Hello,

We make wellness furniture and sell it through showrooms, with a good share going to physiotherapy clinics. We want a robotic medical massage chair: a powered recliner that kneads and taps the back, works the soles, squeezes the shoulders, arms, hips, calves and feet, rocks the hips gently, and warms the back, seat and feet. We plan on 2,000 a year at a factory cost under 3,000 dollars.

Users are 1.40 to 2.00 m tall and weigh up to 136 kg. The chair should treat at least 600 mm of the back, follow its hollows over 50 mm, and press with up to 30 kg on each side of the spine. For lying down, the back and the lower legs should both come within 10 degrees of level. Clinics run half-hour sessions, up to eight a day, in rooms of 10 to 30 °C.

Our clinics allow a bay 1.1 m wide and 2.4 m long. The chair has to get there through doors with 800 mm clear; parts may come off for that. It should weigh no more than 120 kg, and two people must be able to wheel it into place.

It runs on 120 V from a standard lead with an IEC C13 socket, and is rated 300 W. We will submit it to UL 1647. The user must be able to stop everything from the seat, even if the electronics have failed, and nothing caught under or behind the chair may be crushed.

We have a general metal, wood and upholstery works with a paint line. Our usual suppliers cast, forge, machine, extrude and mould metals, plastics, rubber and foam, and build electronics.

Regards

# The design

## What the brief loads

Three cases size the chair:

- **Lying flat.** The back and the trunk of a 136 kg user hang on the recline pivot, an estimated 660 N m.
- **Pressing.** 30 kg a side is 2 × 30 × 9.81 = 589 N, pushed out of the backrest and carried up and down it.
- **Fitting people.** The lower leg is about a quarter of stature, so 0.6 m of height range asks for 150 mm of legrest adjustment.

## Choosing how it moves

| Choice | Taken | Alternative | Why the alternative loses |
|---|---|---|---|
| Back massage | Rollers on a travelling carriage | Fixed air pads | At 40 kPa, 30 kg needs 294 / 0.04 = 7,400 mm², a pad 86 mm square: a push, not a thumb |
| Carriage drive | Two racks, pinions on one cross shaft | Central screw, 4 mm lead | 47 mm/s means 705 rpm behind the user's head, in the space the rollers need |
| Postures | Linear actuators on levers | Gearmotors on the pivots | An 8 N m gearmotor would need a further 83:1 for 660 N m |
| Roller depth | Driven sector | Springs alone | The user's shape would then set the pressure, not the user |
| Armrests | Each hung on four M6 studs | Fixed | The chair is 970 mm wide and the door 800 mm |

The cost aim settles the drives. One bought worm gearmotor (8 N m, 30 rpm, hollow 12 mm shaft) serves travel, depth, kneading, soles and hip swivel. Apart from the air pumps, only tapping, at 600 rpm, needs another massage motor.

## Holding a heavy user at every angle

Tilt, recline, legrest lift and legrest extension each have a 24 V actuator with a self-locking worm, so none needs a brake.

- **Recline.** 5,000 N acts on a lever of 120 mm with the back upright and 148 mm with it flat, which gives 600 and 741 N m. The long lever falls where the back weighs most, but a seat tilted 30 degrees levels the back on only 140 mm, or 702 N m.
- **Tilt.** 4,000 N on 311 to 362 mm gives at least 1,240 N m. A 136 kg user 0.5 m ahead of the axis makes 667 N m. The other 573 would hold all 137 kg of the chair 0.43 m ahead.
- **Lift.** This actuator only pushes. The legrest comes down by its weight, never by motor force. Level, it holds 4,000 N × 66 mm = 264 N m; the load there is still to be worked out.
- **Extension.** 750 N over 180 mm, on two telescopic tubes.

The recline actuator pushes on the right cheek alone. A 60 × 30 × 2 mm torque tube takes half the moment to the left cheek: 370 N m / (2 × 1,624 mm² × 2 mm) = 57 MPa. This actuator's 10 mm pins sit in 6 mm S355 plates, so the bearing pressure is 5,000 / 60 = 83 MPa.

## Keeping the pinions in the racks

The carriage runs in two 60 × 30 × 3 mm steel channels. A 30 mm pitch circle turns 8 N m into 533 N and 30 rpm into 47 mm/s, over 760 mm of travel.

The acetal wheels are 52.4 mm in a 54 mm channel. Welding and powder coat narrow the channel, so that 1.6 mm is needed. The pinions, however, sit 40 mm beyond the lower wheels, and the wheels are 100 mm apart. The play could lift a pinion by 1.6 × 140 / 100 = 2.2 mm out of a working depth of 3 mm. A 16 mm keeper roller beside each wheel therefore runs under the front flange. It is set in a slot to leave 0.4 mm at the rail's narrowest place, which cuts the lift there to 0.56 mm. Where the rail is wider it grows, so the rails' spread must be measured before release.

## Rollers that find the back

The roller unit rocks about the travel shaft through a 9:1 sector. From −4 to 33 degrees the rocker pivots advance 110 (sin 33° + sin 4°) − 50 (cos 4° − cos 33°) = 60 mm. Each arm carries a sprung rocker with two 55 mm rollers 130 mm apart, so both rollers can bear on the back from 0 to 33 degrees.

Kneading comes from hubs skewed 7 degrees on their shaft: 2 × 105 × tan 7° = 26 mm of sideways sweep. Tapping comes from 2.5 mm eccentrics, half a turn apart, that work the arms' tails.

Pressing 589 N at 113 mm asks 67 N m of the depth drive, and an estimated 76 with the unit's own weight. The drive gives 65 rated and 90 peak. The sector's rim and the 16MnCr5 pinions are case-hardened 0.3 mm deep for the tooth pressure.

## Squeezing, soles and warmth

Two pumps feed air cells at 40 kPa through valve banks in the seat, back and legrest. Foam and thin plastic would yield behind the cells, so steel plates and stays back them at the shoulders, above the arms and at the calves, and moulded webs do so at the feet. The lower arm cells still lie on 3 mm ABS; the plate they need isn't in the model yet. Four ribbed drums on two belted shafts knead the soles. The cushion turns 10 degrees each way on a centre pin and four PTFE glides. Heating pads give the seat 6 W, the back 12 W and the feet 6 W; their warmth is to be tested.

## Materials and processes at 2,000 a year

| Family | Material | Process | What it asks of the shape |
|---|---|---|---|
| Frames | S235 tube and channel | Sawn, some bent, welded, powder coated | Mostly square ends, few sections |
| Pivot and actuator plates | S355 and S235, 6 mm | Laser cut | Flat profiles, used on either side |
| Carriage plates | S235, zinc plated | Laser cut, bent | 3 to 6 mm plate, few bends |
| Carriage and sole shafts | C45 | Turned, ground | 12 mm nominal, 4 mm cross pins |
| Guide wheels, drums, slide bushes | Acetal | Turned wheels and bushes, moulded drums | Bores under the treads |
| Rear cover, electrics hood | ABS, ABS V0 | Thermoformed | 4 degrees of draft |
| Plinth, calf and foot shells | ABS | Injection moulded | Even walls, draft |
| Boards under upholstery | 12 mm plywood | Routed | Flat |
| Padding and covers | Foam, leather | Moulded, formed | Rounded edges |
| Air cells | PVC | Blow moulded | 1 mm wall, one nipple |

Thermoforming the two large covers keeps their tools cheap, which serves the cost aim.

## Power, stop and moving leads

Mains enters by a fused C14 inlet with a two-pole switch; the steel electrics tray is earthed. A 350 W supply gives 24 V. A latching stop key on the handset sits in the coil circuit of the main relay. Pressing it, or breaking its lead, cuts every drive, pump and heater and vents the cells without any processor.

Pressure strips under the lower calf section and on the rear cover tell the controller to back off.

The carriage's flat cable rolls in a steel trough. The kneading motor swings with the depth drive, so its 4 mm lead hangs free in a half circle of 33.5 mm radius from a clamp on the carriage. The legrest's hose and leads have slack behind the calf sections.

## Building and servicing

1. Weld and coat the frames.
2. Build the carriage on the bench and set its keepers to the measured rails; it then stays with that frame.
3. Slide the carriage in, then fit the racks with both pinions on matching teeth.
4. Pin the seat to the base, then the back and legrest to the seat, each with its actuators.
5. Fit the armrests, cushion and handset last.

With the cushion off, an armrest comes off by four nuts and one coupling for its hoses and any lead.

## Check against the brief

| Target | Verdict |
|---|---|
| 600 mm of back | To be tested: the travel is 760 mm, but from 602 mm up the rollers press through the neck cushion |
| 50 mm of depth | Missed by 2 mm, then to be tested: the rollers move 60 mm, but come only 48 mm in front of the cloth, level with the pads, and they draw in over the lowest 80 mm of travel. The unit must swing on to 35 degrees, which adds 110 (sin 35° − sin 33°) − 50 (cos 33° − cos 35°) = 2 mm, but no further: the depth shaft then turns 9 × 39 = 351 degrees, and its index marks a single depth only within one turn |
| 30 kg a side | Reached only above the depth drive's rating (76 against 65 N m, peak 90); heating to be tested. The shared gearmotor must be rated 8 × 76 / 65 = 9.4 N m and a tenth more, as the 76 is an estimate: 10.3 N m, geared slower if its motor stays |
| 136 kg user | To be tested: recline needs 660 of 741 N m when flat, or of 702 with the seat tilted, too close for an estimate: the load must be worked out and the actuator sized to it, and the same goes for the legrest lift; travel needs an estimated 560 N against 533 rated, 750 peak; 10.3 N m would give 10.3 / 0.015 = 687 N |
| 1.40 to 2.00 m | To be tested on people; the legrest's 180 mm covers the 150 needed |
| Back and legs within 10° of level | Met: both reach 45 − 42 = 3°, with the seat untilted |
| Bay 1.1 × 2.4 m | Met: 0.97 × 2.13 m at the longest |
| 800 mm door | Met with armrests off: 722 mm |
| 120 kg | Missed: an estimated 137 kg; steel behind the air cells and stiffer frames cost the difference. Question to the buyer: is losing 17 kg worth dearer, lighter frames, or will 137 kg do? |
| Wheeling by two people | To be tested; two rear wheels touch when the chair is tipped back |
| 300 W | Missed with all massage functions on: about 12 A at 24 V is 288 W, so the supply would have to be 96% efficient. The controller must cap the load at 10 A, 240 W, by pausing functions in turn; 80% then suffices |
| Half-hour sessions, eight a day | To be tested: the actuators' driver chips could reach about 140 °C if run steadily in 45 °C air, 10 below their limit, so the controller must limit their runs; wear, and rooms of 10 and 30 °C, are to be tested too |
| Stop without electronics | Met if the processors fail; a welded contact in the one relay would defeat it, so its life is to be tested. A second relay in series, with both contacts checked at each start, must cover that |
| No crushing | Missed if the controller fails; otherwise to be tested. The rear cover above, beside and between its three strips (gaps of up to 300 mm) and the armrests' undersides, which drives lower, still need strips |
| UL 1647 | To be tested |
| 3,000 dollars | Not costed: every part must be priced before release; served by the shared gearmotor, stock sections and thermoformed covers |

Two trade-offs remain. The controller must keep tilt and recline together under 42 degrees, or the back meets the electrics hood. The keepers must be set for each frame.

If the controller fails, its limit on the back and the pressure strips fail with it, and someone behind the chair could be crushed. The strips need a safety relay of their own that stops every closing move but lets the drives open again. The model that follows still lacks every change asked for in this section, and it must not be released without this relay and the second stop relay.

design.py (build123d, millimetres) builds the pieces and their assembly, and ends with product, the parts list, where each made piece names the folder of its shop programs. Its other words: bodies: what moves as one, the first standing still; joins: how the copies of a body hold; joints: a tree, each at 0 in the pose drawn; stops: copies that meet at the end of a range; loops: pins that close a linkage; couples: gears, screws, belts and cables; springs: their two ends; cables: drawn only; order: each copy with the way it comes from, and how far; show: about six seconds of the product at work; bends: pressed aside as the other moves; carries: the load of its use; yearly: how many are made in a year; spec: the ratings, loads, sizes and flows of such a product; drives: what moves each axis; tools: tool points with their payload. Part 1 of 6:

FILE: design.py
import contextlib
import functools
import math
from collections import defaultdict, namedtuple

from build123d import *


# ---------------------------------------------------------------- axes, as (x, z)
TILT_AT, RECLINE_AT, LIFT_AT = (430, 290), (420, 410), (16, 474)
SEAT_SLOPE, BACK_SLOPE, LEG_SLOPE, SOLE_SLOPE = 12, 45, 45, 34
TILT_RANGE, RECLINE_RANGE, LIFT_RANGE, EXTENSION = (0, 30), (-8, 42), (-38, 42), 180
TOE_AT = (-624, 410)  # front lower edge of the foot box

# ---------------------------------------------------------------- upholstery
HIDE, CLOTH, PLY, SHELL_WALL, CELL_WALL, WELT = 2, 1, 12, 3, 1, 1.1  # HIDE: foam-backed leather
# A pad stands on z = 0. outline: corners (x, y, radius). It is depth high at its crest and lower by fall at its farthest
# rim in x and in y; edge: radius all round; welt: a raised seam runs round the edge.
Pad = namedtuple("Pad", "outline depth edge crest fall draft welt", defaults=((0, 0), (0, 0), 0, True))

ARM_Y = 298  # inner face of the armrest's board
ARM = Pad([(-38, 637, 24), (-112, 500, 420), (-146, 300, 130), (-20, 196, 200), (330, 176, 900), (640, 275, 260), (724, 470, 200), (684, 564, 40)], 184, 18, (310, 500), (86, 48), draft=1.5)
INLAY = [(116, 563, 5), (116, 480, 140), (160, 424, 40), (380, 412, 600), (590, 478, 130), (640, 552, 4)]
INLAY_T, BADGE_AT, BADGE = 3, (180, 526), (50, 22, 2)
CAP_Y = 396  # the cap's roof and cheek meet here
CAP_CHEEK = Pad([(-26, 633.5, 15), (-35, 706, 58), (130, 752, 600), (488, 790, 110), (614, 684, 160), (638, 566.5, 15)], 70, 11, (310, 630), (38, 33), draft=2, welt=False)
CAP_ROOF = Pad([(-26, 635, 16), (-35, 706, 58), (130, 752, 600), (452, 788, 18), (450, 746, 16), (170, 724, 500), (72, 684, 22), (96, 622.5, 15)], 100, 13)
SEAT_PAD = Pad([(42, -205, 70), (200, -252, 500), (360, -215, 45), (360, 215, 45), (200, 252, 500), (42, 205, 70)], 66, 24)

# the backrest's own coordinates: u up the back from the recline axis, y across, w toward the user
BACK_HALF, BACK_TOP, BACK_REAR, BACK_FRONT = 289, 882, -208, 36
SIDE_Y = 262
BACK_SIDE = Pad([(60, 23, 14), (200, BACK_REAR, 30), (BACK_TOP, BACK_REAR, 40), (BACK_TOP, 23, 14)], BACK_HALF - SIDE_Y, 12, welt=False)
BACK_CROWN = Pad([(-198, -SIDE_Y, 14), (23, -SIDE_Y, 14), (23, SIDE_Y, 14), (-198, SIDE_Y, 14)], 16, 8, welt=False)
BACK_PAD = Pad([(46, 132, 26), (275, 118, 900), (598, 56, 26), (655, 150, 40), (890, 150, 26), (940, 235, 60), (900, 286, 40), (46, 286, 26)], 48, 22)
HEAD_PAD = Pad([(598, 208, 30), (598, 130, 30), (836, 96, 90), (836, -96, 90), (598, -130, 30), (598, -208, 30), (896, -212, 70), (896, 212, 70)], 55, 24)
HEAD_DISH = Pad([(648, 121, 30), (602, 48, 30), (602, -48, 30), (648, -121, 30), (835, -95, 90), (835, 95, 90)], 48, 15, (660, 0), (-46, -62), draft=2, welt=False)
WING = Pad([(372, 96, 50), (545, 100, 260), (790, 4, 60), (798, -148, 70), (345, -158, 50)], 68, 24, (560, -30), (14, 12), draft=3)
REAR_COVER = Pad([(-140, -216, 40), (205, -216, 30), (215, -280, 30), (862, -280, 60), (862, 280, 60), (215, 280, 30), (205, 216, 30), (-140, 216, 40)], 48, 24, draft=4, welt=False)
TAIL = (212, 380)  # the head pad's hanging flap
LUMBAR = (-10, 70, 120)  # from, to, half width: a flap keeps fingers from the rollers behind the seat
CORD_D, TOE_SEAM, HEAD_SEAM_FROM = 2.5, 83, 640  # piping
ARM_SEAM, WING_SEAM, HEAD_SEAM = [(-46, 572), (35, 567), (112, 561)], [(762, -14), (570, -54), (386, -30)], [(832, 92), (848, 134), (864, 176)]
NECK_SEAMS = [[(625, 30), (745, 40), (790, 0)], [(772, 26), (790, 44), (808, 62)]]  # a horseshoe, and from it out to the rim
QUILT, QUILT_STEP, STITCH_D, ZIP_D, ZIP_SPAN = (80, 320, 150), 60, 1.5, 7, (690, 860)  # the seat's panel: from, to, half width

Cell = namedtuple("Cell", "pad nipple heading")
HIP_CELL = Cell(Pad([(58, 548, 30), (358, 484, 30), (418, 622, 36), (96, 672, 50)], 21, 17, welt=False), (338, 490), -90)
LOWER_ARM_CELL = Cell(Pad([(0, -46, 20), (490, -46, 20), (490, 46, 20), (0, 46, 20)], 11, 7, welt=False), (490, 0), 0)
UPPER_ARM_CELL = Cell(Pad([(0, -44, 20), (225, -44, 20), (225, 44, 20), (0, 44, 20)], 9, 7, welt=False), (225, 0), 0)
CALF_BACK_CELL = Cell(Pad([(-40, -50, 14), (40, -50, 14), (40, 50, 14), (-40, 50, 14)], 8, 6, welt=False), (40, 0), 0)
SHOULDER_CELL = Cell(Pad([(-108, 0, 16), (108, 0, 16), (108, 130, 100), (-108, 130, 100)], 10, 5, (0, 55), (2, 2), welt=False), (108, 20), 0)
FLAP_CELL = Cell(Pad([(-66, 0, 8), (66, 0, 8), (70, 72, 16), (-70, 72, 16)], 6, 5, welt=False), (67, 16), 0)
UPPER_CALF_CELL = Cell(Pad([(-104, 62, 20), (22, 62, 14), (44, 210, 72), (-35, 224, 150), (-84, 214, 20)], 20, 12, (-30, 140), (3, 3), welt=False), (4, 62), -90)
LOWER_CALF_CELL = Cell(Pad([(-248, 62, 20), (-118, 62, 14), (-94, 246, 55), (-175, 264, 150), (-222, 252, 20)], 20, 12, (-170, 160), (3, 3), welt=False), (-138, 62), -90)
FOOT_CELL = Cell(Pad([(13, 109, 14), (312, 109, 20), (320, 181, 20), (140, 244, 160), (29, 216, 85)], 13, 9, (150, 165), (2, 2), welt=False), (286, 109), -90)
NIPPLE_D, NIPPLE_L = 6, 8

# legrest blocks, seen from the side on their open backs; they lean by LEAN along the mould's pull
LEG_HALF, LEG_EDGE, LEAN, LEG_DRAFT, CHANNEL = 267, 11, 8, 0.75, (56, 204)
UPPER_TIER = [(-118, 0, 0), (21, 0, 0), (47, 210, 75), (-35, 224, 150), (-86, 214, 18)]
LOWER_TIER = [(-262, 0, 0), (-121, 0, 0), (-90, 246, 55), (-175, 264, 150), (-224, 252, 18)]
FOOT_BOX = [(0, 0, 0), (384, 0, 0), (403, 151, 16), (140, 244, 160), (33, 218, 88)]
TIER_FLOOR, WELL_FLOOR, HEEL_X, TIER_Q, LEG_WALL = 35.5, 94.5, 338, 28, 3.5
SOLE_LINER = Pad([(10, -58, 12), (100, -58, 12), (100, 58, 12), (10, 58, 12)], 14, 10, welt=False)
HEEL_LINER = Pad([(290, -58, 12), (326, -58, 12), (326, 58, 12), (290, 58, 12)], 14, 10, welt=False)
DRUM_CLOTH = Pad([(101, -49, 16), (289, -49, 16), (289, 49, 16), (101, 49, 16)], 23.5, 12, welt=False)  # the ribs stand 7 proud of the liners under it
SOLE_PAD = Pad([(3, -264, 14), (318, -264, 14), (318, 264, 14), (3, 264, 14)], 16, 9, welt=False)

PLINTH_Y, PLINTH_WALL_Y, PLINTH_HALF, PLINTH_DRAFT, PLINTH_NOSE = 237, 290, 330, 1, 14
PLINTH_WALL = [(0, 15, 0), (684, 15, 0), (676, 120, 40), (622, 170, 200), (490, 318, 30), (0, 318, 20)]
PLINTH_LEDGE = [(0, 15, 0), (882, 15, 0), (866, 160, 52), (650, 108, 400), (0, 62, 0)]
PLINTH_SCREWS = [(50, 126), (586, 126)]
HOOD = Pad([(560, -235, 30), (866, -235, 30), (866, 235, 30), (560, 235, 30)], 42, 24, draft=4, welt=False)
HANDSET, HANDSET_WALL, BEZEL, HANDSET_AT = (180, 72, 14), 2, 3, (348, 353)
SCREEN, HANDSET_BOSSES, HANDSET_BOSS_H = (150, 60), [(x, y) for x in (-70, 70) for y in (-23, 23)], 7.5
SCREEN_PLAY, SCREEN_LEDGE, LEAD_Z, LEAD_NOTCH, KEY_AT, KEY_D = 0.6, (2.5, 1.5), 10, (2.5, 5), (82.3, -18), 8
POCKET, POCKET_MOUTH = Pad([(-135, -41, 12), (40, -41, 12), (40, 41, 12), (-135, 41, 12)], 20, 5, welt=False), -22

SHOULDER_U, SHOULDER_TILT, SHOULDER_RISE = 510, 10, (0, 4)
SHOULDER_PAD = Pad([(-108, 2, 16), (108, 2, 16), (108, 132, 100), (-108, 132, 100)], 21, 11)  # on the outside of the plate that backs the cells
FLAP_U, FLAP_Y, ARM_CELL_X, ARM_CELL_Y = 566, 125, (105, 215), 348

# ---------------------------------------------------------------- stock and fastenings
FLAT_TUBE, SQUARE_TUBE, TUBE_WALL, TUBE_CORNER = (20, 40), (30, 30), 2, 3
THIN, SHEET, PLATE, TAB = 1.5, 3, 4, 6
CLEAR, SINK = {3: 3.4, 4: 4.5, 5: 5.5, 6: 6.6}, {4: 9, 5: 11.2}
PILOT, SMALL_PILOT, FINE_PILOT = 3.3, 2.2, 1.7  # for ST 4.2, ST 2.9 and ST 2.2
PLAY, FRAME_PLAY, AXLE_HOLE = 0.2, 0.6, 6.1  # FRAME_PLAY: where welded frames meet
SHAFT_PRESS, BEARING_PRESS, BUSH_PRESS = 0.013, 0.02, 0.04  # on the diameter: inner rings, outer rings, bushes
SHAFT, SHAFT_GROUND, SPRING_PIN, HUB_D, LEAD_IN = 12, 11.96, 4, 20, 0.5
BUSH_D, BUSH_FLANGE, BUSH_SEAT = 14, 1, 18  # wrapped bushes ISO 3547, 12 x 14
BOSS_D, BOSS_L, PIVOT_HOLE = 25, 20, 12.2
PIVOT_GRIP = 2 * BOSS_L + BUSH_FLANGE + 2 * FRAME_PLAY + PLAY
EYE_PIN, EYE_HOLE, EYE_W, EYE_R, LUG_REACH = 10, 10.2, 22, 13, 20
Pin = namedtuple("Pin", "d grip groove clip")  # grooved for E-clips to DIN 6799
PIVOT_PIN, ACTUATOR_PIN = Pin(SHAFT - 0.05, PIVOT_GRIP, 10, 1.25), Pin(EYE_PIN, EYE_W + PLAY, 8, 1.1)
MODULE, PRESSURE, BACKLASH, TOOTH_CASE = 1.5, 20, 0.15, 0.3  # the pinions' and the sector's teeth are case-hardened so deep
PINION_ROOT_R = 0.5  # at the roots of the teeth and of the hub
STANDOFF, PCB_T = 6, 1.6
MAIN_BOARD, DRIVE_BOARD, HANDSET_BOARD, BOARD_MARGIN = (120, 190), (80, 150), (152, 58), 5
MAIN_PROPS = [(30, 0), (-34, 30)]  # standoffs behind the middle plugs
HEATER, FOOT_HEATER, HEATER_T = (180, 90), (64, 84), 1.5

# ---------------------------------------------------------------- bought drives
Actuator = namedtuple("Actuator", "shut stroke newtons speed")  # shut: pin to pin when drawn in
ACTUATORS = {"Long": Actuator(320, 180, 4000, 8), "Medium": Actuator(288, 130, 5000, 6.5), "Short": Actuator(268, 110, 4000, 8), "Light": Actuator(320, 180, 750, 15)}
ACTUATOR_BOX, ACTUATOR_MOTOR, ACTUATOR_TUBE, SLOT_DEPTH, ROD_SLOT = (22, 86, 44), (-30, 55, 42, 100), 32, 18, 34
GEARBOX_D, GEARBOX_W, GEARBOX_PCD, WORM_OFFSET, CAN_D, CAN_END, CAN_BOSS_D = 70, 56, 56, 26, 52, 125, 18
SLEEVE_OUT, SLEEVE_PIN, SLEEVE_HOLE = 13, 8.5, 22
TAP_MOTOR_D, TAP_MOTOR_L, TAP_MOTOR_PCD = 48, 75, 30
Belt = namedtuple("Belt", "pitch inside back")  # inside: from the pitch line to the pulley's rim
HTD_3M, HTD_5M, BELT_W, PULLEY_W, PULLEY_L, SET_SCREW_Z = Belt(3, 0.38, 1.3), Belt(5, 0.57, 1.7), 9, 11, 18, 14.5
TAP_PULLEYS, SOLE_PULLEY, BELT_TAKE_UP = (16, 60), 30, 1
VALVE, VALVE_SCREWS = (36, 130, 34), 118
PUMP, PUMP_SCREWS, JACKET = (54, 110, 58), 136, 8
SUPPLY, SUPPLY_SCREWS = (115, 215, 30), (50, 150)
INLET, INLET_DEPTH, INLET_SCREWS = (47.5, 27.5), 24, 40  # IEC 60320 C14 with switch and fuse
SPEAKER_D, SPEAKER_SCREWS = 50, 42
# Pressure strips lie in the gaps that close under power: under the lower calf tier and on the rear cover
STRIP, LEG_STRIP_L, LEG_STRIP_Y, BACK_STRIP_L, BACK_STRIP_U, STRIP_LEAD = (20, 4), 200, (-235, 0, 235), 340, (140, 300, 620), 4

# ---------------------------------------------------------------- base
BASE_Y, BASE_Z, BASE_FRONT, BASE_REAR, TOP_RAIL_END = 240, 20, 25, 842, 470
BRACE_FROM, BRACE_TO = (435, 270), (656, 60)
CROSS_X, FOOT_Y, FOOT = (65, 585, 827), 205, (30, 20)
CROSS_TOP = BASE_Z + SQUARE_TUBE[1]
PANEL_X, PANEL_Z, PANEL_SCREW_Y, PANEL_SCREW_Z = BASE_FRONT - PLATE - THIN, (36, 305), 196, (131, 240)
PANEL_WINDOW = [(88, -46, 8), (88, 84, 8), (160, 84, 8), (160, -28, 8), (258, -28, 8), (258, -84, 8), (160, -84, 8), (150, -46, 8)]
TRAY_X, TRAY_HALF, TRAY_Y, TRAY_H, INLET_AT, INLET_EAR = 710, 143, 222, 50, (-100, 31), (32, 58)
POST_D, POST_H, POST_THREAD = 12, 89, 10
HOOD_POSTS, SUPPLY_AT, MAIN_BOARD_AT, PUMP_AT = [(x, y) for x in (605, 820) for y in (-186, 186)], (750, -105), (746, 110), (644, 92)
CASTOR_AT, CASTOR_Y = (935, 31), 228
TILT_Y, TILT_FOOT = -20, (CROSS_X[0], CROSS_TOP + LUG_REACH)

# ---------------------------------------------------------------- seat, in coordinates from the lift axis along its slope
BOSS_Y = BASE_Y - FRAME_PLAY - BUSH_FLANGE - BOSS_L
SEAT_Y, CHEEK_Y, LIFT_Y = 227, 195, 60
SEAT_TUBES, DECK_UNDER, DECK_HALF = (70, 270), -20, 165
SEAT_UNDER = DECK_UNDER - SQUARE_TUBE[1]
ARM_POSTS, ARM_POST_D, ARM_FLANGE_D = [(36, -115), (190, -34), (345, -43), (370, 34)], 25, 40
RECLINE_FOOT, LIFT_FOOT = (80, 340), (267, 257)  # the actuators' fixed pins, in x and z
SWIVEL_AT, SWIVEL_RANGE, CRANK_AT, CRANK_R, CRANK_PIN = (200, 0), (-10, 10), (125, -87), 20, 8
SEAT_NOTCH, WEBBING = (288, 95, 125), (252, 356, 168)  # the rollers pass through the plate's notch: root, half widths; webbing spans it: from, to, half width
GLIDES, GLIDE_D, GLIDE_PEG, SEAT_VALVE_AT = [(x, y) for x in (90, 250) for y in (-142, 142)], 28, 8, (216, -85)

# ---------------------------------------------------------------- backrest
RAIL, RAIL_Y, RAIL_W, RAIL_SPAN = (60, 30, 3), 180, -70, (-135, 850)
SPACER, SPACER_SPAN, RECLINE_LEVER = (15, 40), (-30, 150), (-63, -136)
TORQUE_TUBE, TORQUE_AT = (60, 30), (50, -231)  # it passes half of the recline moment to the left cheek, behind the carriage
CHEEK_WINDOW = [(-26, -128, 12), (30, -200, 10), (72, -200, 10), (102, -106, 10), (-8, -102, 12)]
TROUGH, TROUGH_SPAN, TROUGH_WAY, TRAILING_T, TRAILING_Y = (30, 2), (-50, 500), 9, 5, 161  # the carriage's flat cable, 15 x 5, rolls in a steel angle
TRAILING_FIXED, TRAILING_MOVING, TRAILING_EAR = (370, -171), (100, -40), 13  # its clamps, on the back and on the carriage
HOOP_D, HOOP_WALL, HOOP_R, HOOP_U, HOOP_TIP, HOOP_SCREW_Y = 30, 2, 60, (172, 480, 780), -45, 120
BRACKET_U, BRACKET_W, BRACKET_LEG, BRACKET_SCREW = (270, 560, 740), 25, 110, 40
FRAME_W, FRAME_HALF, FRAME_WINDOW, CLOTHS = BACK_FRONT - PLY, 281, 140, 3
PAD_W = BACK_FRONT + CLOTHS * CLOTH
SHOULDER_T, SHOULDER_BEND, WING_BOLTS, WING_SPACER_D, WASHER_M6 = 2, 102, [(-76, -10), (76, -10), (0, -66)], 12, (18, 1.6)  # from SHOULDER_U
WING_Y = BACK_HALF + SHOULDER_T
SPEAKER_AT, BACK_VALVE_AT, BACK_HEATER_AT = (818, 212), (400, -130), (200, 205)
RACK_SPAN, RACK_Y, RACK_W, RACK_H, RACK_SCREWS, RACK_THREAD = (-130, 672), 155, 10, 13, range(-115, 660, 110), 6.2  # the pinions' tips clear its roots by 0.9
TRAVEL, CARRIAGE_U, BUFFER, BUFFER_W = (-110, 650), 330, (10, 10), 19  # 760 along the rails
SENSOR, SENSOR_AT = (14, 18, 7), (150, -39)  # on the carriage, under the limit magnets

# ---------------------------------------------------------------- carriage, in u and w from the travel shaft
CHASSIS_Y, CHASSIS_END, WEB = 140, 170, (-132, -12)
GUIDE_U, GUIDE_D, GUIDE_W, AXLE_D, AXLE_L = (40, 140), 52.4, 9.5, 8, 25
GUIDE_FLOAT, GUIDE_CHAMFER, GUIDE_COLLAR, GUIDE_JOURNAL, GUIDE_SPIGOT = 1, 3, (16, 22), 7.6, 10  # float a side, for the welded gauge; the chamfer clears the channel's root radius
GUIDE_DROP = 0.6  # the axles lie behind the travel shaft: the wheels run on the rear flange, which carries the rack, and clear the front one
GUIDE_AT = [(u, -GUIDE_DROP) for u in GUIDE_U]
KEEPER_D, KEEPER_AXLE_L, KEEPER_SHIFT, KEEPER_SHIM = 16, 16, 2, (12, 1)  # a roller under the front flange at each axle keeps the pinions in mesh
KEEPER_PLAY, KEEPER_SET = 0.4, 3  # each is set in a slot of this travel, to leave this play at the narrowest place of its welded and coated rail
KEEPER_AT = [(u - KEEPER_SHIFT, w + RAIL[0] - 2 * RAIL[2] - KEEPER_PLAY - (GUIDE_D + KEEPER_D) / 2) for u, w in GUIDE_AT]
PINION_TEETH, PINION_W, PINION_L = 20, 9, 20
SECTOR_TEETH, SECTOR_SPAN, SECTOR_INSIDE, DEPTH_ANGLE, DEPTH_RANGE = 180, (-18, 4), 102, -37, (-4, 33)
STOP_ANGLE, STOP_R, STOP_HALF, STOP_Y, STOP_PIN, DEPTH_BEARER_Y = -32, 52, 8, 132, (8, 12), 54
SECTOR_SCREWS = [(116, -62), (116, -36)]  # radius, angle
UNIT_Y, PIVOT_TUBE_D, PIVOT_TUBE_BORE = GEARBOX_W / 2, 18, 13
KNEAD_AT, TAP_AT, TAP_MOTOR_AT = (110, 0), (32, -50), (8, -104)
SKEW, HUB_OFFSET, HUB_Y, HUB_BOSS, HUB_PIN = 7, 2, 63, (31, 10), 13.5
ARM_BEARING, TAP_BEARING, ROD_BEARING = (25, 47, 12), (12, 28, 8), (20, 32, 7)  # 6005, 6001, 6804
RING_D, RING_PCD, RING_LIP = 66, 57, 3
HOUSING_D, HOUSING_FLANGE, HOUSING_PCD = 34, 58, 48
ROLLER_AT, ROLLER_D, ROLLER_HUB_D, TAIL_R, BALL_W, BALL_SPACER = (65, 28), 55, 36, 50, 9, 5  # the rollers' place on their rocker
ROCKER_W, ROCKER_RANGE, ROCKER_STOP_R, ROCKER_BOSS, ROCKER_AXLE_L = 50, (0, 40), 21, (16, 10, 10.6), 12  # the back turns the rocker until both rollers bear
ARM_ANCHOR, ROCKER_ANCHOR, ANCHOR, ANCHOR_NECK, ANCHOR_GROOVE = (-44, -5), (-36, 15), (4, 16), 11, (0.8, 1.4)
SPRING_D, SPRING_WIRE, SPRING_COILS, SPRING_FREE = 8, 0.8, 45, 50
ECCENTRIC, ECCENTRIC_BOSS, ROD_RING_D, ROD_LIP = 2.5, (23, 9), 48, 2.5
ECCENTRIC_GROOVE, ROD_GROOVE = (19, 1.3, 1.5), (33.2, 1.6, 1.9)  # diameter, width, land: DIN 471 for 20, and a lugless snap ring SB 32
CLEVIS_AT, CLEVIS_L, ROD_END_L, EYE_THREAD = 34, 24, 36, 7  # DIN 71752 G6x12, ISO 12240-4 M6
LOOP_D, LOOP_Y, LOOP_W = 4, 56, KNEAD_AT[1] - CAN_END + 1  # the kneading motor's lead loops free from a clamp on the web, level with the motor's end
LOOP_CLAMP_H, LOOP_CLAMP_L, LOOP_CLAMP_EAR = 16, 10, 16  # from the web to the lead, along the lead, from the lead to the screw

# ---------------------------------------------------------------- legrest, in coordinates up the shin and forward from the lift axis
LEG_PLATE_T, LEG_TUBES, LEG_TUBE_L, CHANNEL_Y = 2, (-18, -185), 500, sum(CHANNEL) / 2
CALF_BACK_X, LEG_SCREW_Y = (-60, -202), 152
LIFT_LEVER, EXTENSION_HEAD = (-79, -28), (-18, TIER_Q - 2 - LUG_REACH)
GUIDE_TUBE, SLIDE_TUBE, GUIDE_SPAN, SLIDE_TOP, PLUG_PEG, PLUG_PIN = (28, 22), (20, 14), (-14, -385), -50, 15, -8
SLIDE_BUSH_D, SLIDE_PLAY, SLIDE_FLANGE = 24, 0.5, 2  # the play takes the tubes' coat and the welded frames' scatter
TIER_STAY_TOP, KEEL_FROM, KEEL_DEPTH, KEEL_RISE, BEARER_END, BEARER_TABS, TAB_L = 185, 322, 20, 26, 374, (150, 300), 20
WEB_FOOT, WEB_T, OUTER_WEBS, MIDDLE_WEBS = 125, 1.4, (90, 150, 210, 270), (80, 130, 170, 290)  # moulded webs tie the foot wells' walls
GUIDE_Q = TIER_Q - LEG_PLATE_T - GUIDE_TUBE[0] / 2
SOLE_SHAFTS, SOLE_Z, BEARER_Y, DRUM_L, DRUM_RIBS, RIB_STEP, DRUM_THROW, DRUM_HUB_D = (150, 240), 74, 172, 82, (34, 38, 38, 38, 34), 14, 4, 17
SLIDE_Y, DRUM_HOLE, DRUM_BOSS_L, TRAY_END = BEARER_Y + SHEET / 2, 92, 9, 424
WELL_POSTS, WELL_SCREW_WAY = [(x, s * CHANNEL_Y) for x in (70, 305) for s in (-1, 1)], 10
FOOT_HEATER_X, FOOT_LEAD_X = 55, 83  # under the toes, clear of the drums
WHEEL_AT, WHEEL_Y, LEG_BOARD_AT, LEG_VALVE_AT = (348, -4), 210, (70, 0), (-190, -72)
TOE_BUMPER, TOE_BUMPER_AT = (18, 6), (24, 215)

# ---------------------------------------------------------------- the armrest caps' frames, along and square to the roof
ROOF_AT, ROOF_SLOPE, ROOF_HALF, ROOF_INNER, CAP_BARS, BAR_W = (305, 754), 5, 115, 318, (-90, 90), 25
CAP_BAR_Y, CAP_BAR_TIP, CAP_BAR_END, CAP_SCREW_Z, CAP_BOLT_Z = CAP_Y + CLOTH + PLY, 330, -296, (-40, -125), (-260, -285)
STAY_TOP, STAY_WEB, STAY_SCREW_Z, BAR_HOLE, BAR_NOTCH, BOLT_WAY, WAY_DEPTH = -184, -240, (-194, -216), 28, 33, 12, 70
COUPLING_AT, COUPLING_EAR, COUPLING_WAYS, ARM_STUD_L = (240.5, 372), 26, (-10.5, -3.5, 3.5, 10.5), 100

# ---------------------------------------------------------------- ways for leads and hoses, and the boards' plugs
LEAD_HOLE, HOSE_HOLE, SEAT_LEAD_AT, BACK_HOSE_AT, BACK_HOSE_D = 6, 8, (234, 30), (636, 232), 16
ARM_HOSE_AT, ARM_HOSE_D, ARM_TOP_AT, ARM_TOP_D = (237, 450), 24, (620, ARM_CELL_Y - ARM_Y), 16
ARM_CROSSING_Z = 342  # the armrests' hoses pass over the recline actuator
CALF_HOSE_X, FEED_Y, FOOT_ENTRY, BEARER_WAY = (UPPER_CALF_CELL.nipple[0] + 2, LOWER_CALF_CELL.nipple[0]), -38, (352, -70), (FOOT_CELL.nipple[0], 16)
GROMMETS, GROMMET_LIP = {"Seat": (HOSE_HOLE, SHEET), "Leg": (12, LEG_PLATE_T), "Foot": (26, PLATE), "Bearer": (10, SHEET)}, 1.5  # hole, sheet
NOTCH, TRUNK_Z = (60, 16, 8), 84  # the harness leaves the tray here: half width, sill, radius
CLAMP_Y, CLAMP_WAYS, CLAMP_H = -174, [(-158, 8), (-149, 4), (-141, 6)], 14  # under the seat's front tube: screw, (y, diameter) of each way
LIFT_BIGHT, LIFT_BIGHT_W = (-45, -130, -200), 88  # slack for the lift, behind the calf tiers: start, apex and end down the shin; width across
EARTH_AT, EARTH_STUD = (826, -40), (4, 10)
MAIN_PLUGS = {"supply": (0, -86), **{name: (-50, y) for name, y in (("tilt", -70), ("recline", -43), ("lift", -16), ("swivel", 11), ("carriage", 44), ("foot", 66))},
              **{name: (50, y) for name, y in (("left pump", -72), ("right pump", -58), ("seat heat", -44), ("back heat", -30), ("seat valves", -12), ("back valves", 7),
                                               ("handset", 29), ("left speaker", 50), ("right speaker", 64), ("strips", 77))}}
DRIVE_PLUGS = {"bus": (0, -66), "limit": (0, 67), "motor 1": (-31, -45), "motor 2": (-31, -15), "motor 3": (-31, 15), "motor 4": (-31, 45)}
HANDSET_PLUG, KEY_PLUG, SCREEN_PLUG = (70, 2), (70, -12), (-9, -21)

LOW = (Align.CENTER, Align.CENTER, Align.MIN)
HIGH = (Align.CENTER, Align.CENTER, Align.MAX)
QUARTERS = (0, 0.25, 0.5, 0.75, 1)


# ================================================================ sketching and lofting
def way(degrees):
    return Vector(math.cos(math.radians(degrees)), math.sin(math.radians(degrees)))


def bends(corners, inset=0.0):
    """Each corner (x, y, radius) of a polygon, counter-clockwise and moved in by inset, as (centre, radius, first heading, turn).
    Radii shrink where two neighbours need more than their side gives; a hollow corner's radius is negative."""
    if sum(a[0] * b[1] - b[0] * a[1] for a, b in zip(corners, corners[1:] + corners[:1])) < 0:
        corners = corners[::-1]
    spots, n = [Vector(x, y) for x, y, _ in corners], len(corners)
    sides = [spots[(k + 1) % n] - spots[k] for k in range(n)]
    headings = [math.degrees(math.atan2(s.Y, s.X)) for s in sides]
    turns = [(headings[k] - headings[k - 1] + 180) % 360 - 180 for k in range(n)]
    tangents = [math.tan(math.radians(t / 2)) for t in turns]
    needs = [corners[k][2] * abs(tangents[k]) for k in range(n)]
    shares = [min(1, 0.94 * sides[k].length / max(needs[k] + needs[(k + 1) % n], 1e-9)) for k in range(n)]
    out = []
    for k in range(n):
        radius = math.copysign(corners[k][2] * min(shares[k], shares[k - 1]), turns[k])
        left = radius - inset if (radius - inset) * turns[k] > 0 and radius else 0
        normal, ahead = way(headings[k - 1] + 90), way(headings[k - 1])
        out.append((spots[k] - ahead * (inset + left) * tangents[k] + normal * (inset + left), left, headings[k - 1], turns[k]))
    return out


def outline(corners, inset=0.0):
    """The face inside a polygon with rounded corners."""
    arcs = [[centre + way(heading + turn * f - 90) * radius for f in (0, 0.5, 1)] for centre, radius, heading, turn in bends(corners, inset)]
    edges = []
    for arc, after in zip(arcs, arcs[1:] + arcs[:1]):
        if (arc[0] - arc[2]).length > 1e-6:
            edges.append(Edge.make_three_point_arc(*arc))
        edges.append(Edge.make_line(arc[2], after[0]))
    return Face(Wire(edges))


def around(*circles):
    """The corners of the shape that wraps circles (x, y, radius), taken counter-clockwise; a negative radius is a hollow."""
    lines = []
    for (x0, y0, r0), (x1, y1, r1) in zip(circles, circles[1:] + circles[:1]):
        out = way(math.degrees(math.atan2(y1 - y0, x1 - x0) - math.acos((r0 - r1) / math.hypot(x1 - x0, y1 - y0))))
        lines.append((out, out.dot(Vector(x0, y0)) + r0))
    return [((p * b.Y - q * a.Y) / a.cross(b).Z, (q * a.X - p * b.X) / a.cross(b).Z, abs(c[2])) for (a, p), (b, q), c in zip(lines[-1:] + lines, lines, circles)]


def pitch_circle(d, count, start=0, centre=(0, 0)):
    return [(centre[0] + d / 2 * way(start + 360 * k / count).X, centre[1] + d / 2 * way(start + 360 * k / count).Y) for k in range(count)]


def corners_of(dx, dy, centre=(0, 0)):
    return [(centre[0] + i * dx / 2, centre[1] + j * dy / 2) for i in (-1, 1) for j in (-1, 1)]


def teeth(count, first=0, last=None):
    """The edges of involute teeth first to last, of a wheel with count teeth whose tooth 0 points along x."""
    pitch = MODULE * count / 2
    base, tip, root = pitch * math.cos(math.radians(PRESSURE)), pitch + MODULE, pitch - 1.25 * MODULE
    roll = lambda r: math.degrees(math.tan(a := math.acos(min(base / r, 1))) - a)
    half = lambda r: 90 / count - math.degrees(BACKLASH / 2 / pitch) + roll(pitch) - roll(r)
    low, edges = max(base, root), []
    for k in range(first, count if last is None else last + 1):
        spot = lambda r, s, step=0: way(360 * (k + step) / count + s * half(r)) * r
        flank = [low, (low + tip) / 2, tip]
        edges += [Edge.make_three_point_arc(*[spot(r, -1) for r in flank]), Edge.make_line(spot(tip, -1), spot(tip, 1)),
                  Edge.make_three_point_arc(*[spot(r, 1) for r in flank[::-1]]), Edge.make_line(spot(root, 1), spot(root, -1, 1))]
        if low > root:
            edges += [Edge.make_line(spot(root, -1), spot(low, -1)), Edge.make_line(spot(low, 1), spot(root, 1))]
    return edges


def rim(corners):
    """Five points on each arc and each side of such a polygon, with their outward normals."""
    arcs = [[(centre + way(heading + turn * f - 90) * radius, way(heading + turn * f - 90)) for f in QUARTERS] for centre, radius, heading, turn in bends(corners)]
    sides = [[(arc[-1][0] * (1 - f) + after[0][0] * f, arc[-1][1]) for f in QUARTERS] for arc, after in zip(arcs, arcs[1:] + arcs[:1])]
    return [stretch for both in zip(arcs, sides) for stretch in both]


def poles(points):
    """The poles of the Bezier curve through two points, or through five at even steps."""
    if len(points) == 2:
        return points
    weights = ((36, 0, 0, 0, 0), (-39, 144, -108, 48, -9), (26, -128, 240, -128, 26), (-9, 48, -108, 144, -39), (0, 0, 0, 0, 36))
    return [tuple(sum(w * p[i] for w, p in zip(row, points)) / 36 for i in range(3)) for row in weights]


def height(pad, x, y):
    """How high a pad's face stands at (x, y), and its slopes in x and y."""
    reach = [max(abs(c[i] - pad.crest[i]) for c in pad.outline) for i in (0, 1)]
    a, b = (x - pad.crest[0]) / reach[0], (y - pad.crest[1]) / reach[1]
    z = pad.depth - pad.fall[0] * a * a - pad.fall[1] * b * b
    return z, -2 * pad.fall[0] * a / reach[0], -2 * pad.fall[1] * b / reach[1]


def cushion(pad, skin=0.0, base=0.0, welt=False, both=False):
    """A pad's solid, skin below its outer face, from z = base up: wall, rounded edge and crown, each spanned through rings.
    both: it is mirrored about z = 0."""
    lean, crest = math.tan(math.radians(pad.draft)), Vector(*pad.crest)
    if pad.fall == (0, 0) and not pad.welt:
        with BuildPart() as slab:
            extrude(Pos(0, 0, base) * outline(pad.outline, skin), amount=pad.depth - skin - base, both=both)
            if pad.draft:
                draft(slab.faces().sort_by(Axis.Z)[1:-1], Plane.XY, pad.draft)
            levels = slab.edges().group_by(Axis.Z)
            fillet(levels[-1] + levels[0] if both else levels[-1], pad.edge - skin)
        return slab.part
    stretches = rim(pad.outline)

    def spot(p, out, angle, size=1.0, proud=0.0):
        c, s = math.cos(math.radians(angle)), math.sin(math.radians(angle))
        p = crest + (p - crest - out * (lean * (height(pad, p.X, p.Y)[0] - pad.edge) + pad.edge * (1 - c))) * size
        z, dx, dy = height(pad, p.X, p.Y)
        normal = Vector(out.X * c - dx * s, out.Y * c - dy * s, s).normalized()
        return tuple(Vector(p.X, p.Y, z - pad.edge * (1 - s)) + normal * (proud - skin))

    def ring(*where):
        return [poles([spot(p, out, *where) for p, out in stretch]) for stretch in stretches]

    def arc(first, last):
        return [ring(first + (last - first) * f) for f in QUARTERS]

    seam = math.degrees(2.4 / pad.edge)
    if welt:
        spans = [arc(pad.draft, 45 - seam), [ring(45 - seam), ring(45, 1, WELT)], [ring(45, 1, WELT), ring(45 + seam)], arc(45 + seam, 90)]
    else:
        spans = [arc(pad.draft, 90)]
    if pad.fall != (0, 0):
        spans.append([ring(90, 1 - 0.96 * f) for f in QUARTERS])
        spans[-1][-1] = [[(x, y, pad.depth - skin) for x, y, _ in row] for row in spans[-1][-1]]
    if both:
        under = [[[[(x, y, -z) for x, y, z in row] for row in r] for r in span[::-1]] for span in spans[::-1]]
        spans = under + [[under[-1][-1], spans[0][0]]] + spans
    else:
        foot = [poles([tuple(p - out * (skin + lean * base) + Vector(0, 0, base)) for p, out in stretch]) for stretch in stretches]
        spans.insert(0, [foot, spans[0][0]])
    faces = [Face.make_bezier_surface([poles(column) for column in zip(*rows)]) for span in spans for rows in zip(*span)]
    ends = [Face(Wire([Edge.make_bezier(*row) for row in r])) for r in (spans[0][0], spans[-1][-1])]
    return Solid(Shell(faces + ends)).fix()


def sharp_edges(part):
    """The edges above z = 0 at which two faces meet at an angle."""
    normals = defaultdict(list)
    for face in part.faces():
        for edge in face.edges():
            normals[edge].append(face.normal_at(edge.position_at(0.5)))
    return [e for e, n in normals.items() if len(n) == 2 and n[0].dot(n[1]) < 0.99 and e.position_at(0.5).Z > 0.5]


def longer(profile, below=40):
    """A leg block's profile, with its two flanks run on below its open back."""
    (x0, _, _), (x1, _, _), first, last = profile[0], profile[1], profile[2], profile[-1]
    return [(x0 - (last[0] - x0) * below / last[1], -below, 0), (x1 - (first[0] - x1) * below / first[1], -below, 0), *profile[2:]]


def leg_block(profile, floor, skin=0.0, base=0.0, heel=None):
    """A calf tier or the foot box, skin below its leather: two channels, which end at heel in the foot box."""
    top, lean = 300, math.tan(math.radians(LEG_DRAFT))
    half, spread = LEG_HALF - skin, lean * (top - floor)
    with BuildPart() as channels:
        with BuildSketch(Plane.YZ):
            for y0, y1 in (CHANNEL, (-CHANNEL[1], -CHANNEL[0])):
                add(outline([(y0, floor, 14), (y1, floor, 14), (y1 + spread, top, 0), (y0 - spread, top, 0)], -skin))
        extrude(amount=450, both=True)
        if heel:
            split(bisect_by=Plane((heel + skin, 0, floor), z_dir=Vector(1, 0, 0).rotate(Axis.Y, LEAN + 2)), keep=Keep.BOTTOM)
            fillet([e for e in channels.edges() if e.center().X > heel - 20 and e.center().Z < top - 1], 12 + skin)
    with BuildPart() as block:
        with BuildSketch(Plane.XZ):
            add(outline(longer(profile), skin))
        extrude(amount=top, both=True)
        with BuildSketch(Plane.YZ):
            Polygon((lean * base - half, base), (half - lean * base, base), (half - lean * top, top), (lean * top - half, top), align=None)
        extrude(amount=450, both=True, mode=Mode.INTERSECT)
        add(channels.part, mode=Mode.SUBTRACT)
        fillet(sharp_edges(block.part), LEG_EDGE - skin)
    return block.part


def plinth_body(skin=0.0, base=0.0):
    """The plinth's side: an upright wall and a rounded ledge that rises toward the rear, both rounded at the front."""
    with BuildPart() as body:
        for corners, depth, radius in ((PLINTH_WALL, PLINTH_WALL_Y - PLINTH_Y, PLINTH_NOSE), (PLINTH_LEDGE, PLINTH_HALF - PLINTH_Y, 34)):
            with BuildPart(mode=Mode.PRIVATE) as step:
                extrude(Pos(0, 0, base) * outline(corners, skin), amount=depth - skin - base)
                draft(step.faces().sort_by(Axis.Z)[1:-1], Plane.XY, PLINTH_DRAFT)
                fillet([e for e in step.edges().group_by(Axis.Z)[-1] if e.center().Y > 25 and (e.center().X > 10 or corners is PLINTH_WALL)], radius - skin)
                if corners is PLINTH_LEDGE:
                    fillet([e for e in step.faces().sort_by(Axis.X)[0].edges() if e.center().Y > 20 and e.center().Z > 1], PLINTH_NOSE - skin)
            add(step.part)
    return body.part


def pierced(corners, holes=(), windows=(), inset=0.0):
    """A flat outline with holes [(diameter, [centres])] and windows [corners]."""
    with BuildSketch() as flat:
        add(outline(corners, inset))
        for d, centres in holes:
            with Locations(*centres):
                Circle(d / 2, mode=Mode.SUBTRACT)
        for window in windows:
            add(outline(window), mode=Mode.SUBTRACT)
    return flat.sketch


def rectangle(x0, x1, y0, y1, r=0):
    return [(x0, y0, r), (x1, y0, r), (x1, y1, r), (x0, y1, r)]


def slot(centre, heading, length, width):
    """The corners of a slot, for a pin that moves by length."""
    r, far = width / 2, (length + width) / 2
    return [(*tuple(Vector(*centre) + way(heading) * a + way(heading + 90) * b)[:2], r * 0.8) for a, b in ((-far, -r), (far, -r), (far, r), (-far, r))]


def plate(t, corners, holes=(), windows=(), inset=0.0, sunk=()):
    """A flat piece t thick. sunk: centres of countersunk holes for M5."""
    with BuildPart() as piece:
        extrude(pierced(corners, holes, windows, inset), amount=t, dir=(0, 0, 1))
        if sunk:
            with Locations(*[(x, y, t) for x, y in sunk]):
                CounterSinkHole(CLEAR[5] / 2, SINK[5] / 2, counter_sink_angle=90)
    return piece.part

def folded(t, half, base, left=None, right=None):
    """Sheet on z = 0 with flanges bent up at x = -half and x = half; a flange is sketched in (y, z)."""
    with BuildPart() as sheet:
        extrude(base, amount=t, dir=(0, 0, 1))
        for s, flange in ((-1, left), (1, right)):
            if flange:
                extrude(Plane.YZ.offset(s * half) * flange, amount=t, dir=(-s, 0, 0))
                for depth, radius in ((0, 2 * t), (t, t)):
                    fillet([e for e in sheet.edges().filter_by(Axis.Y) if abs(e.center().X - s * (half - depth)) + abs(e.center().Z - depth) < 0.01], radius)
    return sheet.part


def box_tube(section, length, holes=(), mitre=0):
    """Steel tube along x, section (y, z) across. holes: (diameter, x, "y" or "z"), through both walls."""
    with BuildPart() as tube:
        with BuildSketch(Plane.YZ.offset(-50 * bool(mitre))):
            RectangleRounded(*section, TUBE_CORNER)
            RectangleRounded(section[0] - 2 * TUBE_WALL, section[1] - 2 * TUBE_WALL, TUBE_CORNER - TUBE_WALL, mode=Mode.SUBTRACT)
        extrude(amount=length + 100 * bool(mitre))
        if mitre:
            for x, keep in ((0, Keep.TOP), (length, Keep.BOTTOM)):
                split(bisect_by=Plane((x, 0, 0), z_dir=Vector(1, 0, 0).rotate(Axis.Y, mitre)), keep=keep)
        for d, x, axis in holes:
            with Locations(Location((x, 0, 0), (90 * (axis == "y"), 0, 0))):
                Cylinder(d / 2, 2 * max(section), mode=Mode.SUBTRACT)
    return tube.part


def bent_bar(corners, holes):
    """Flat bar, BAR_W wide along x, bent to an outline in (y, z). holes: (diameter, y, z), through the leg that starts at y."""
    with BuildPart() as bar:
        with BuildSketch(Plane.YZ):
            add(outline(corners))
        extrude(amount=BAR_W / 2, both=True)
        for d, y, z in holes:
            with Locations(Location((0, y + TAB / 2, z), (90, 0, 0))):
                Cylinder(d / 2, TAB, mode=Mode.SUBTRACT)
    return bar.part


def turned(*profile, cross=()):
    """A piece revolved about z from its half section (radius, z). cross: heights of holes for spring pins, along y."""
    with BuildPart() as piece:
        with BuildSketch(Plane.XZ):
            add(outline([(r, z, rest[0] if rest else 0) for r, z, *rest in profile]))
        revolve(axis=Axis.Z)
        for z in cross:
            with Locations(Location((0, 0, z), (90, 0, 0))):
                Cylinder(SPRING_PIN / 2, 80, mode=Mode.SUBTRACT)
    return piece.part


def collar(outer, bore, z0, z1, edge=0.0, cross=()):
    """A ring, or a rod if bore is 0, with chamfered edges."""
    a, b = bore / 2, outer / 2
    if not edge:
        return turned((a, z0), (b, z0), (b, z1), (a, z1), cross=cross)
    inside = [(a + edge, z1), (a, z1 - edge), (a, z0 + edge), (a + edge, z0)] if bore else [(0, z1), (0, z0)]
    return turned((b - edge, z0), (b, z0 + edge), (b, z1 - edge), (b - edge, z1), *inside, cross=cross)


# ================================================================ upholstery and shells
def covered(pad, t=HIDE):
    with BuildPart() as cover:
        add(cushion(pad, welt=pad.welt))
        add(cushion(pad, t, -1, pad.welt), mode=Mode.SUBTRACT)
    return cover.part


def padded(pad, base=0.0, recesses=()):
    """The foam under a cover. recesses: (corners, z0, z1) for what lies in it."""
    with BuildPart() as foam:
        add(cushion(pad, HIDE, base))
        for corners, z0, z1 in recesses:
            extrude(Pos(0, 0, z0) * outline(corners), amount=z1 - z0, dir=(0, 0, 1), mode=Mode.SUBTRACT)
    return foam.part


def formed(pad, skin=0.0):
    with BuildPart() as shell:
        add(cushion(pad, skin))
        add(cushion(pad, skin + SHELL_WALL, -1), mode=Mode.SUBTRACT)
    return shell.part


def leg_cover(profile, floor, holes, heel=None):
    with BuildPart() as cover:
        add(leg_block(profile, floor, heel=heel))
        add(leg_block(profile, floor, HIDE, -1, heel), mode=Mode.SUBTRACT)
        with Locations(*[(x, y, floor - 1) for x, y in holes]):
            Cylinder(HOSE_HOLE / 2, 16, mode=Mode.SUBTRACT)
    return cover.part


def leg_shell(profile, floor, screws, holes, heel=None, hollow=None):
    with BuildPart() as shell:
        add(leg_block(profile, floor, HIDE, heel=heel))
        add(hollow or leg_block(profile, floor, HIDE + LEG_WALL, -1, heel), mode=Mode.SUBTRACT)
        with Locations(*[(x, y, floor - 1) for x, y in holes]):
            Cylinder(HOSE_HOLE / 2, 16, mode=Mode.SUBTRACT)
        with Locations(*[(x, y, floor - HIDE) for x, y in screws]):
            CounterSinkHole(CLEAR[4] / 2, SINK[4] / 2, 2 * SHELL_WALL, 90)
    return shell.part


def punched(part, d, *places, depth=30):
    """Holes from each place along its z."""
    with BuildPart() as piece:
        add(part)
        with Locations(*places):
            Cylinder(d / 2, depth, align=LOW, mode=Mode.SUBTRACT)
    return piece.part


def other_hand(part):
    with BuildPart() as twin:
        add(mirror(part, Plane.XZ, mode=Mode.PRIVATE))
    return twin.part


def cell_body(cell, skin=0.0, longer=0.0):
    with BuildPart() as body:
        add(cushion(cell.pad, skin, both=True))
        with Locations(Plane(Vector(*cell.nipple) - way(cell.heading) * 4, x_dir=(0, 0, 1), z_dir=way(cell.heading))):
            Cylinder(NIPPLE_D / 2 - skin, NIPPLE_L + 4 + longer, align=LOW)
    return body.part


def blown(cell):
    with BuildPart() as bladder:
        add(cell_body(cell))
        add(cell_body(cell, CELL_WALL, 1), mode=Mode.SUBTRACT)
    return bladder.part


# ================================================================ frames and worked-out places
UP, DOWN, AHEAD, BEHIND, LEFT, RIGHT = (0, 0, 1), (0, 0, -1), (-1, 0, 0), (1, 0, 0), (0, -1, 0), (0, 1, 0)
SIDES, UPRIGHT, OVER = (-1, 1), Rot(90, 0, 0), Rot(180, 0, 0)


def frame(at, rise=0):
    return Pos(at[0], 0, at[1]) * Rot(0, -rise, 0)


def outward(s, y, at=(0, 0)):
    """A place on side s whose z points away from the chair's middle."""
    return Pos(at[0], s * y, at[1]) * Rot(-90 * s, 0, 0)


def wall(s, y, t):
    """For a plate drawn in (x, z) whose inner face lies at y on side s."""
    return Pos(0, y + t if s > 0 else -y, 0) * UPRIGHT


def seen(point, source, target=Location()):
    """A point (x, z) of one frame in another."""
    p = (target.inverse() * source * Pos(point[0], 0, point[1])).position
    return p.X, p.Z


def slope(a, b):
    return math.degrees(math.atan2(b[1] - a[1], b[0] - a[0]))


WORLD, SEAT, BACK = Location(), frame(LIFT_AT, -SEAT_SLOPE), frame(RECLINE_AT, BACK_SLOPE)
LEG, FOOT_FRAME = frame(LIFT_AT, LEG_SLOPE), frame(TOE_AT, -SOLE_SLOPE)
TIER, CARRIAGE = LEG * Pos(0, 0, TIER_Q), BACK * Pos(CARRIAGE_U, 0, RAIL_W)
TILT_HEAD = seen((SEAT_TUBES[0], SEAT_UNDER - LUG_REACH), SEAT)
EXTENSION_FOOT = (EXTENSION_HEAD[0] - ACTUATORS["Light"].shut, EXTENSION_HEAD[1])
DEPTH_AT = tuple(way(DEPTH_ANGLE) * (MODULE * (SECTOR_TEETH + PINION_TEETH) / 2))[:2]
SECTOR_HOLES = [tuple(way(a) * r)[:2] for r, a in SECTOR_SCREWS]
HOOP_W = BACK_REAR - REAR_COVER.depth + SHELL_WALL + HOOP_D / 2
HOOP_SCREWS = [(u, s * HOOP_SCREW_Y) for u in HOOP_U[::2] for s in SIDES]
SIDE_SCREWS = [(u, FRAME_W - BRACKET_SCREW) for u in BRACKET_U]
FRAME_SCREWS = [(u, s * (RAIL_Y + SIDE_Y) / 2) for s in SIDES for u in BRACKET_U]
BUFFER_GAP = math.sqrt(((GUIDE_D + BUFFER[0]) / 2) ** 2 - (BUFFER_W + GUIDE_DROP) ** 2)
BUFFER_U = (TRAVEL[0] + GUIDE_U[0] - BUFFER_GAP, TRAVEL[1] + GUIDE_U[1] + BUFFER_GAP)
BALL_Z = BALL_SPACER + BALL_W / 2 - ARM_BEARING[2] / 2
LINK_Y = HUB_Y + HUB_OFFSET * way(SKEW).Y + BALL_Z * way(SKEW).X
BALL_AT = (KNEAD_AT[0] + HUB_OFFSET * way(SKEW).X - BALL_Z * way(SKEW).Y, KNEAD_AT[1] - TAIL_R)
ECCENTRIC_PIN = -(ROD_BEARING[2] + ECCENTRIC_BOSS[1]) / 2
PINION_PIN, DRUM_PIN, DRUM_Y = (PINION_W + PINION_L) / 2, 5.5 - DRUM_L / 2, BEARER_Y - BUSH_FLANGE - PLAY - DRUM_L / 2
CRANK_WAY, SOLE_PULLEY_Y = slope(SWIVEL_AT, CRANK_AT), UNIT_Y + 4
SLIDE_FOOT = seen((0, 0), FOOT_FRAME, LEG)[0] + (seen((0, 0), FOOT_FRAME, LEG)[1] - GUIDE_Q) * math.tan(math.radians(LEG_SLOPE - SOLE_SLOPE))
ARM_BOLTS = [seen(p, SEAT) for p in ARM_POSTS]
ARM_PLATE_SCREWS = [(110, 365), (300, 390)]
TRAY_FLOOR = CROSS_TOP + THIN
HOOD_Z = TRAY_FLOOR + POST_H + SHELL_WALL - HOOD.depth


def board_holes(size, centre=(0, 0)):
    props = [(centre[0] + x, centre[1] + y) for x, y in MAIN_PROPS if size == MAIN_BOARD]
    return corners_of(size[0] - 2 * BOARD_MARGIN, size[1] - 2 * BOARD_MARGIN, centre) + props


def pair(centre, apart):
    return [(centre[0], centre[1] + s * apart / 2) for s in SIDES]


def gearbox_holes(centre, heading):
    return [(SLEEVE_HOLE, [centre]), (CLEAR[5], pitch_circle(GEARBOX_PCD, 3, heading + 180, centre))]


def cell_sides(cell):
    """Where, in y, the four cells lie that line the walls of two channels."""
    inset = cell.pad.depth - 1.8
    return [s * y for s in SIDES for y in (CHANNEL[0] + inset, CHANNEL[1] - inset)]


def floor_holes(cell, more=()):
    """The holes in a leg block's floor, under its cells' nipples."""
    return [(cell.nipple[0], y) for y in cell_sides(cell)] + list(more)


SEAT_VALVE = SEAT * Pos(*SEAT_VALVE_AT, DECK_UNDER) * Rot(0, 180, 0)
LEG_VALVE = TIER * Pos(*LEG_VALVE_AT, -LEG_PLATE_T) * Rot(0, 0, 90) * OVER
UPPER_HOSES, LOWER_HOSES = (floor_holes(cell, pair((cell.nipple[0], 0), 2 * CHANNEL_Y)) for cell in (UPPER_CALF_CELL, LOWER_CALF_CELL))
FOOT_LEADS = pair((FOOT_LEAD_X, 0), 2 * CHANNEL_Y)
FOOT_HOSES = floor_holes(FOOT_CELL, FOOT_LEADS)
UPPER_SCREWS, LOWER_SCREWS = (pair((x, 0), 2 * LEG_SCREW_Y) for x in LEG_TUBES)
ROLLER_CLOTH = rectangle(BACK_PAD.outline[0][0], BACK_TOP, -FRAME_HALF, FRAME_HALF, 20)
CLOTH_HOLES = [(d, pair((u, 0), 2 * y)) for d, (u, y) in ((BACK_HOSE_D, BACK_HOSE_AT), (LEAD_HOLE, BACK_HEATER_AT))]
TAIL_FLAP, LUMBAR_FLAP = rectangle(-TAIL[0], 20, -TAIL[1] / 2, TAIL[1] / 2, 6), rectangle(*LUMBAR[:2], -LUMBAR[2], LUMBAR[2], 10)
ARM_TOP = Plane((ARM_TOP_AT[0], ARM.outline[-1][1] + 20, ARM_TOP_AT[1]), z_dir=(0, -1, 0))
DRUM_RIB_Z = [RIB_STEP * (k - len(DRUM_RIBS) // 2) for k in range(len(DRUM_RIBS))]
DRUM_HOLES = [(x, s * CHANNEL_Y) for x in SOLE_SHAFTS for s in SIDES]
TROUGH_W, STRIP_HOLES = HOOP_W + HOOP_R, [(u, -(BACK_STRIP_L + STRIP_LEAD) / 2) for u in BACK_STRIP_U]
STOP_SWING = math.degrees(math.asin((STOP_HALF + STOP_PIN[0] / 2) / STOP_R))
DEPTH_STOPS = [tuple(way(STOP_ANGLE + end + s * STOP_SWING) * STOP_R)[:2] for s, end in zip(SIDES, DEPTH_RANGE)]
ROCKER_Z = 0.1 + BUSH_FLANGE - ARM_BEARING[2] / 2
SPRING_ENDS = Vector(*ARM_ANCHOR, ANCHOR_NECK - ARM_BEARING[2] / 2 - PLATE), Vector(ROCKER_ANCHOR[0], ROCKER_W + ROCKER_ANCHOR[1], ROCKER_Z + ANCHOR_NECK)
SPRING_GAP = ANCHOR[0] / 2 + 0.3
SPRING_L = round((SPRING_ENDS[1] - SPRING_ENDS[0]).length - 2 * SPRING_GAP, 1)
WING_HOLES = [(SHOULDER_U + u, w) for u, w in WING_BOLTS]
SHOULDER_LEG = Pos(0, SHOULDER_BEND, 2 * SHOULDER_T) * Rot(SHOULDER_TILT, 0, 0) * Pos(0, 0, -2 * SHOULDER_T)
SHOULDER_Y = BACK_HALF + SHOULDER_LEG.position.Z - (3 * SHOULDER_CELL.pad.depth + (SHOULDER_LEG.position.Y - PAD_W - BACK_PAD.depth) * way(SHOULDER_TILT).Y) / way(SHOULDER_TILT).X
ROOF = frame(ROOF_AT, ROOF_SLOPE)
WEBBING_STRIP = rectangle(*WEBBING[:2], -WEBBING[2], WEBBING[2], 12)
LINING_HOLES = [(ARM_FLANGE_D + 2, ARM_BOLTS), (ARM_HOSE_D, [ARM_HOSE_AT]), (CLEAR[4], [(COUPLING_AT[0] + COUPLING_EAR, COUPLING_AT[1])])]


def on_bars(heights):
    """Points on the caps' two bars, in x and z."""
    return [seen((x, z), ROOF) for x in CAP_BARS for z in heights]


def under_roof(x0, x1, z0, z1, r=0):
    return [(*seen((x, z), ROOF), r) for x, z, _ in rectangle(x0, x1, z0, z1)]


def bar_ways(y):
    """Places in a left armrest piece, y out from its rim, that look up along each bar."""
    return [Plane((*at, y), z_dir=way(ROOF_SLOPE + 90)) for at in on_bars([STAY_TOP])]


ARM_WAYS, CHEEK_WAYS = bar_ways(CAP_BAR_Y + TAB / 2 - ARM_Y), bar_ways((CAP_BAR_Y + TAB - CAP_Y) / 2)


def notched_cheek():
    """The cheek's outline, with a notch that lets the bars and the roof plate through."""
    (x0, z0, _), (x1, z1, _) = CAP_CHEEK.outline[2:4]
    a, b, _, _ = under_roof(-ROOF_HALF - 2, ROOF_HALF + 2, -2 * TAB, 0, 7)
    top = lambda x: (x, z0 + (z1 - z0) * (x - x0) / (x1 - x0), 6)
    return [*CAP_CHEEK.outline[:2], (x0, z0, 280), top(a[0] - 2), a, b, top(b[0] - 2), (x1, z1, 100), *CAP_CHEEK.outline[4:]]


def heater_bed(centre, size=HEATER):
    return rectangle(centre[0] - size[0] / 2 - 2, centre[0] + size[0] / 2 + 2, centre[1] - size[1] / 2 - 2, centre[1] + size[1] / 2 + 2, 6)


def heated(pad, centre, size=HEATER):
    """Foam with a bed for its heater, right under the leather."""
    return padded(pad, 0, [(heater_bed(centre, size), pad.depth - HIDE - HEATER_T, pad.depth)])


# ================================================================ base
def make_base_rail():
    return box_tube(FLAT_TUBE, BASE_REAR - BASE_FRONT)


def make_base_post():
    with BuildPart() as post:
        add(box_tube(FLAT_TUBE, BRACE_FROM[1] - BRACE_TO[1]))
        with Locations(Location((PLINTH_SCREWS[0][1] - BRACE_TO[1], 0, BASE_FRONT + FLAT_TUBE[1] / 2 - PLINTH_SCREWS[0][0]), (90, 0, 0))):
            Cylinder(PILOT / 2, 2 * FLAT_TUBE[0], mode=Mode.SUBTRACT)
    return post.part


def make_top_rail():
    return box_tube(FLAT_TUBE, TOP_RAIL_END - BASE_FRONT, [(PIVOT_HOLE, TILT_AT[0] - BASE_FRONT, "y")])


def make_base_brace():
    lean = slope(BRACE_FROM, BRACE_TO)
    screw = seen(PLINTH_SCREWS[1], WORLD, frame(BRACE_FROM, lean))
    with BuildPart() as brace:
        add(box_tube(FLAT_TUBE, math.dist(BRACE_FROM, BRACE_TO), mitre=90 + lean))
        with Locations(Location((screw[0], 0, screw[1]), (90, 0, 0))):
            Cylinder(PILOT / 2, 2 * FLAT_TUBE[0], mode=Mode.SUBTRACT)
    return brace.part


def make_base_cross_tube():
    return box_tube(SQUARE_TUBE, 2 * BASE_Y, [(PILOT, BASE_Y + s * FOOT_Y, "z") for s in SIDES])


def make_actuator_lug():
    return plate(TAB, [(0, -15, 0), (LUG_REACH + EYE_R, -EYE_R, EYE_R), (LUG_REACH + EYE_R, EYE_R, EYE_R), (0, 15, 0)], [(EYE_HOLE, [(LUG_REACH, 0)])])


def make_panel_lug():
    return plate(PLATE, rectangle(-12, BASE_Y + FLAT_TUBE[0] - 6 - PANEL_SCREW_Y, -12, 12, 3), [(4, [(0, 0)])])


def make_castor_lug():
    return plate(PLATE, [(BASE_REAR, BASE_Z + 2, 0), (CASTOR_AT[0] + 12, CASTOR_AT[1] - 12, 10), (CASTOR_AT[0] + 12, CASTOR_AT[1] + 12, 10), (BASE_REAR, CROSS_TOP - 2, 0)], [(AXLE_HOLE, [CASTOR_AT])])
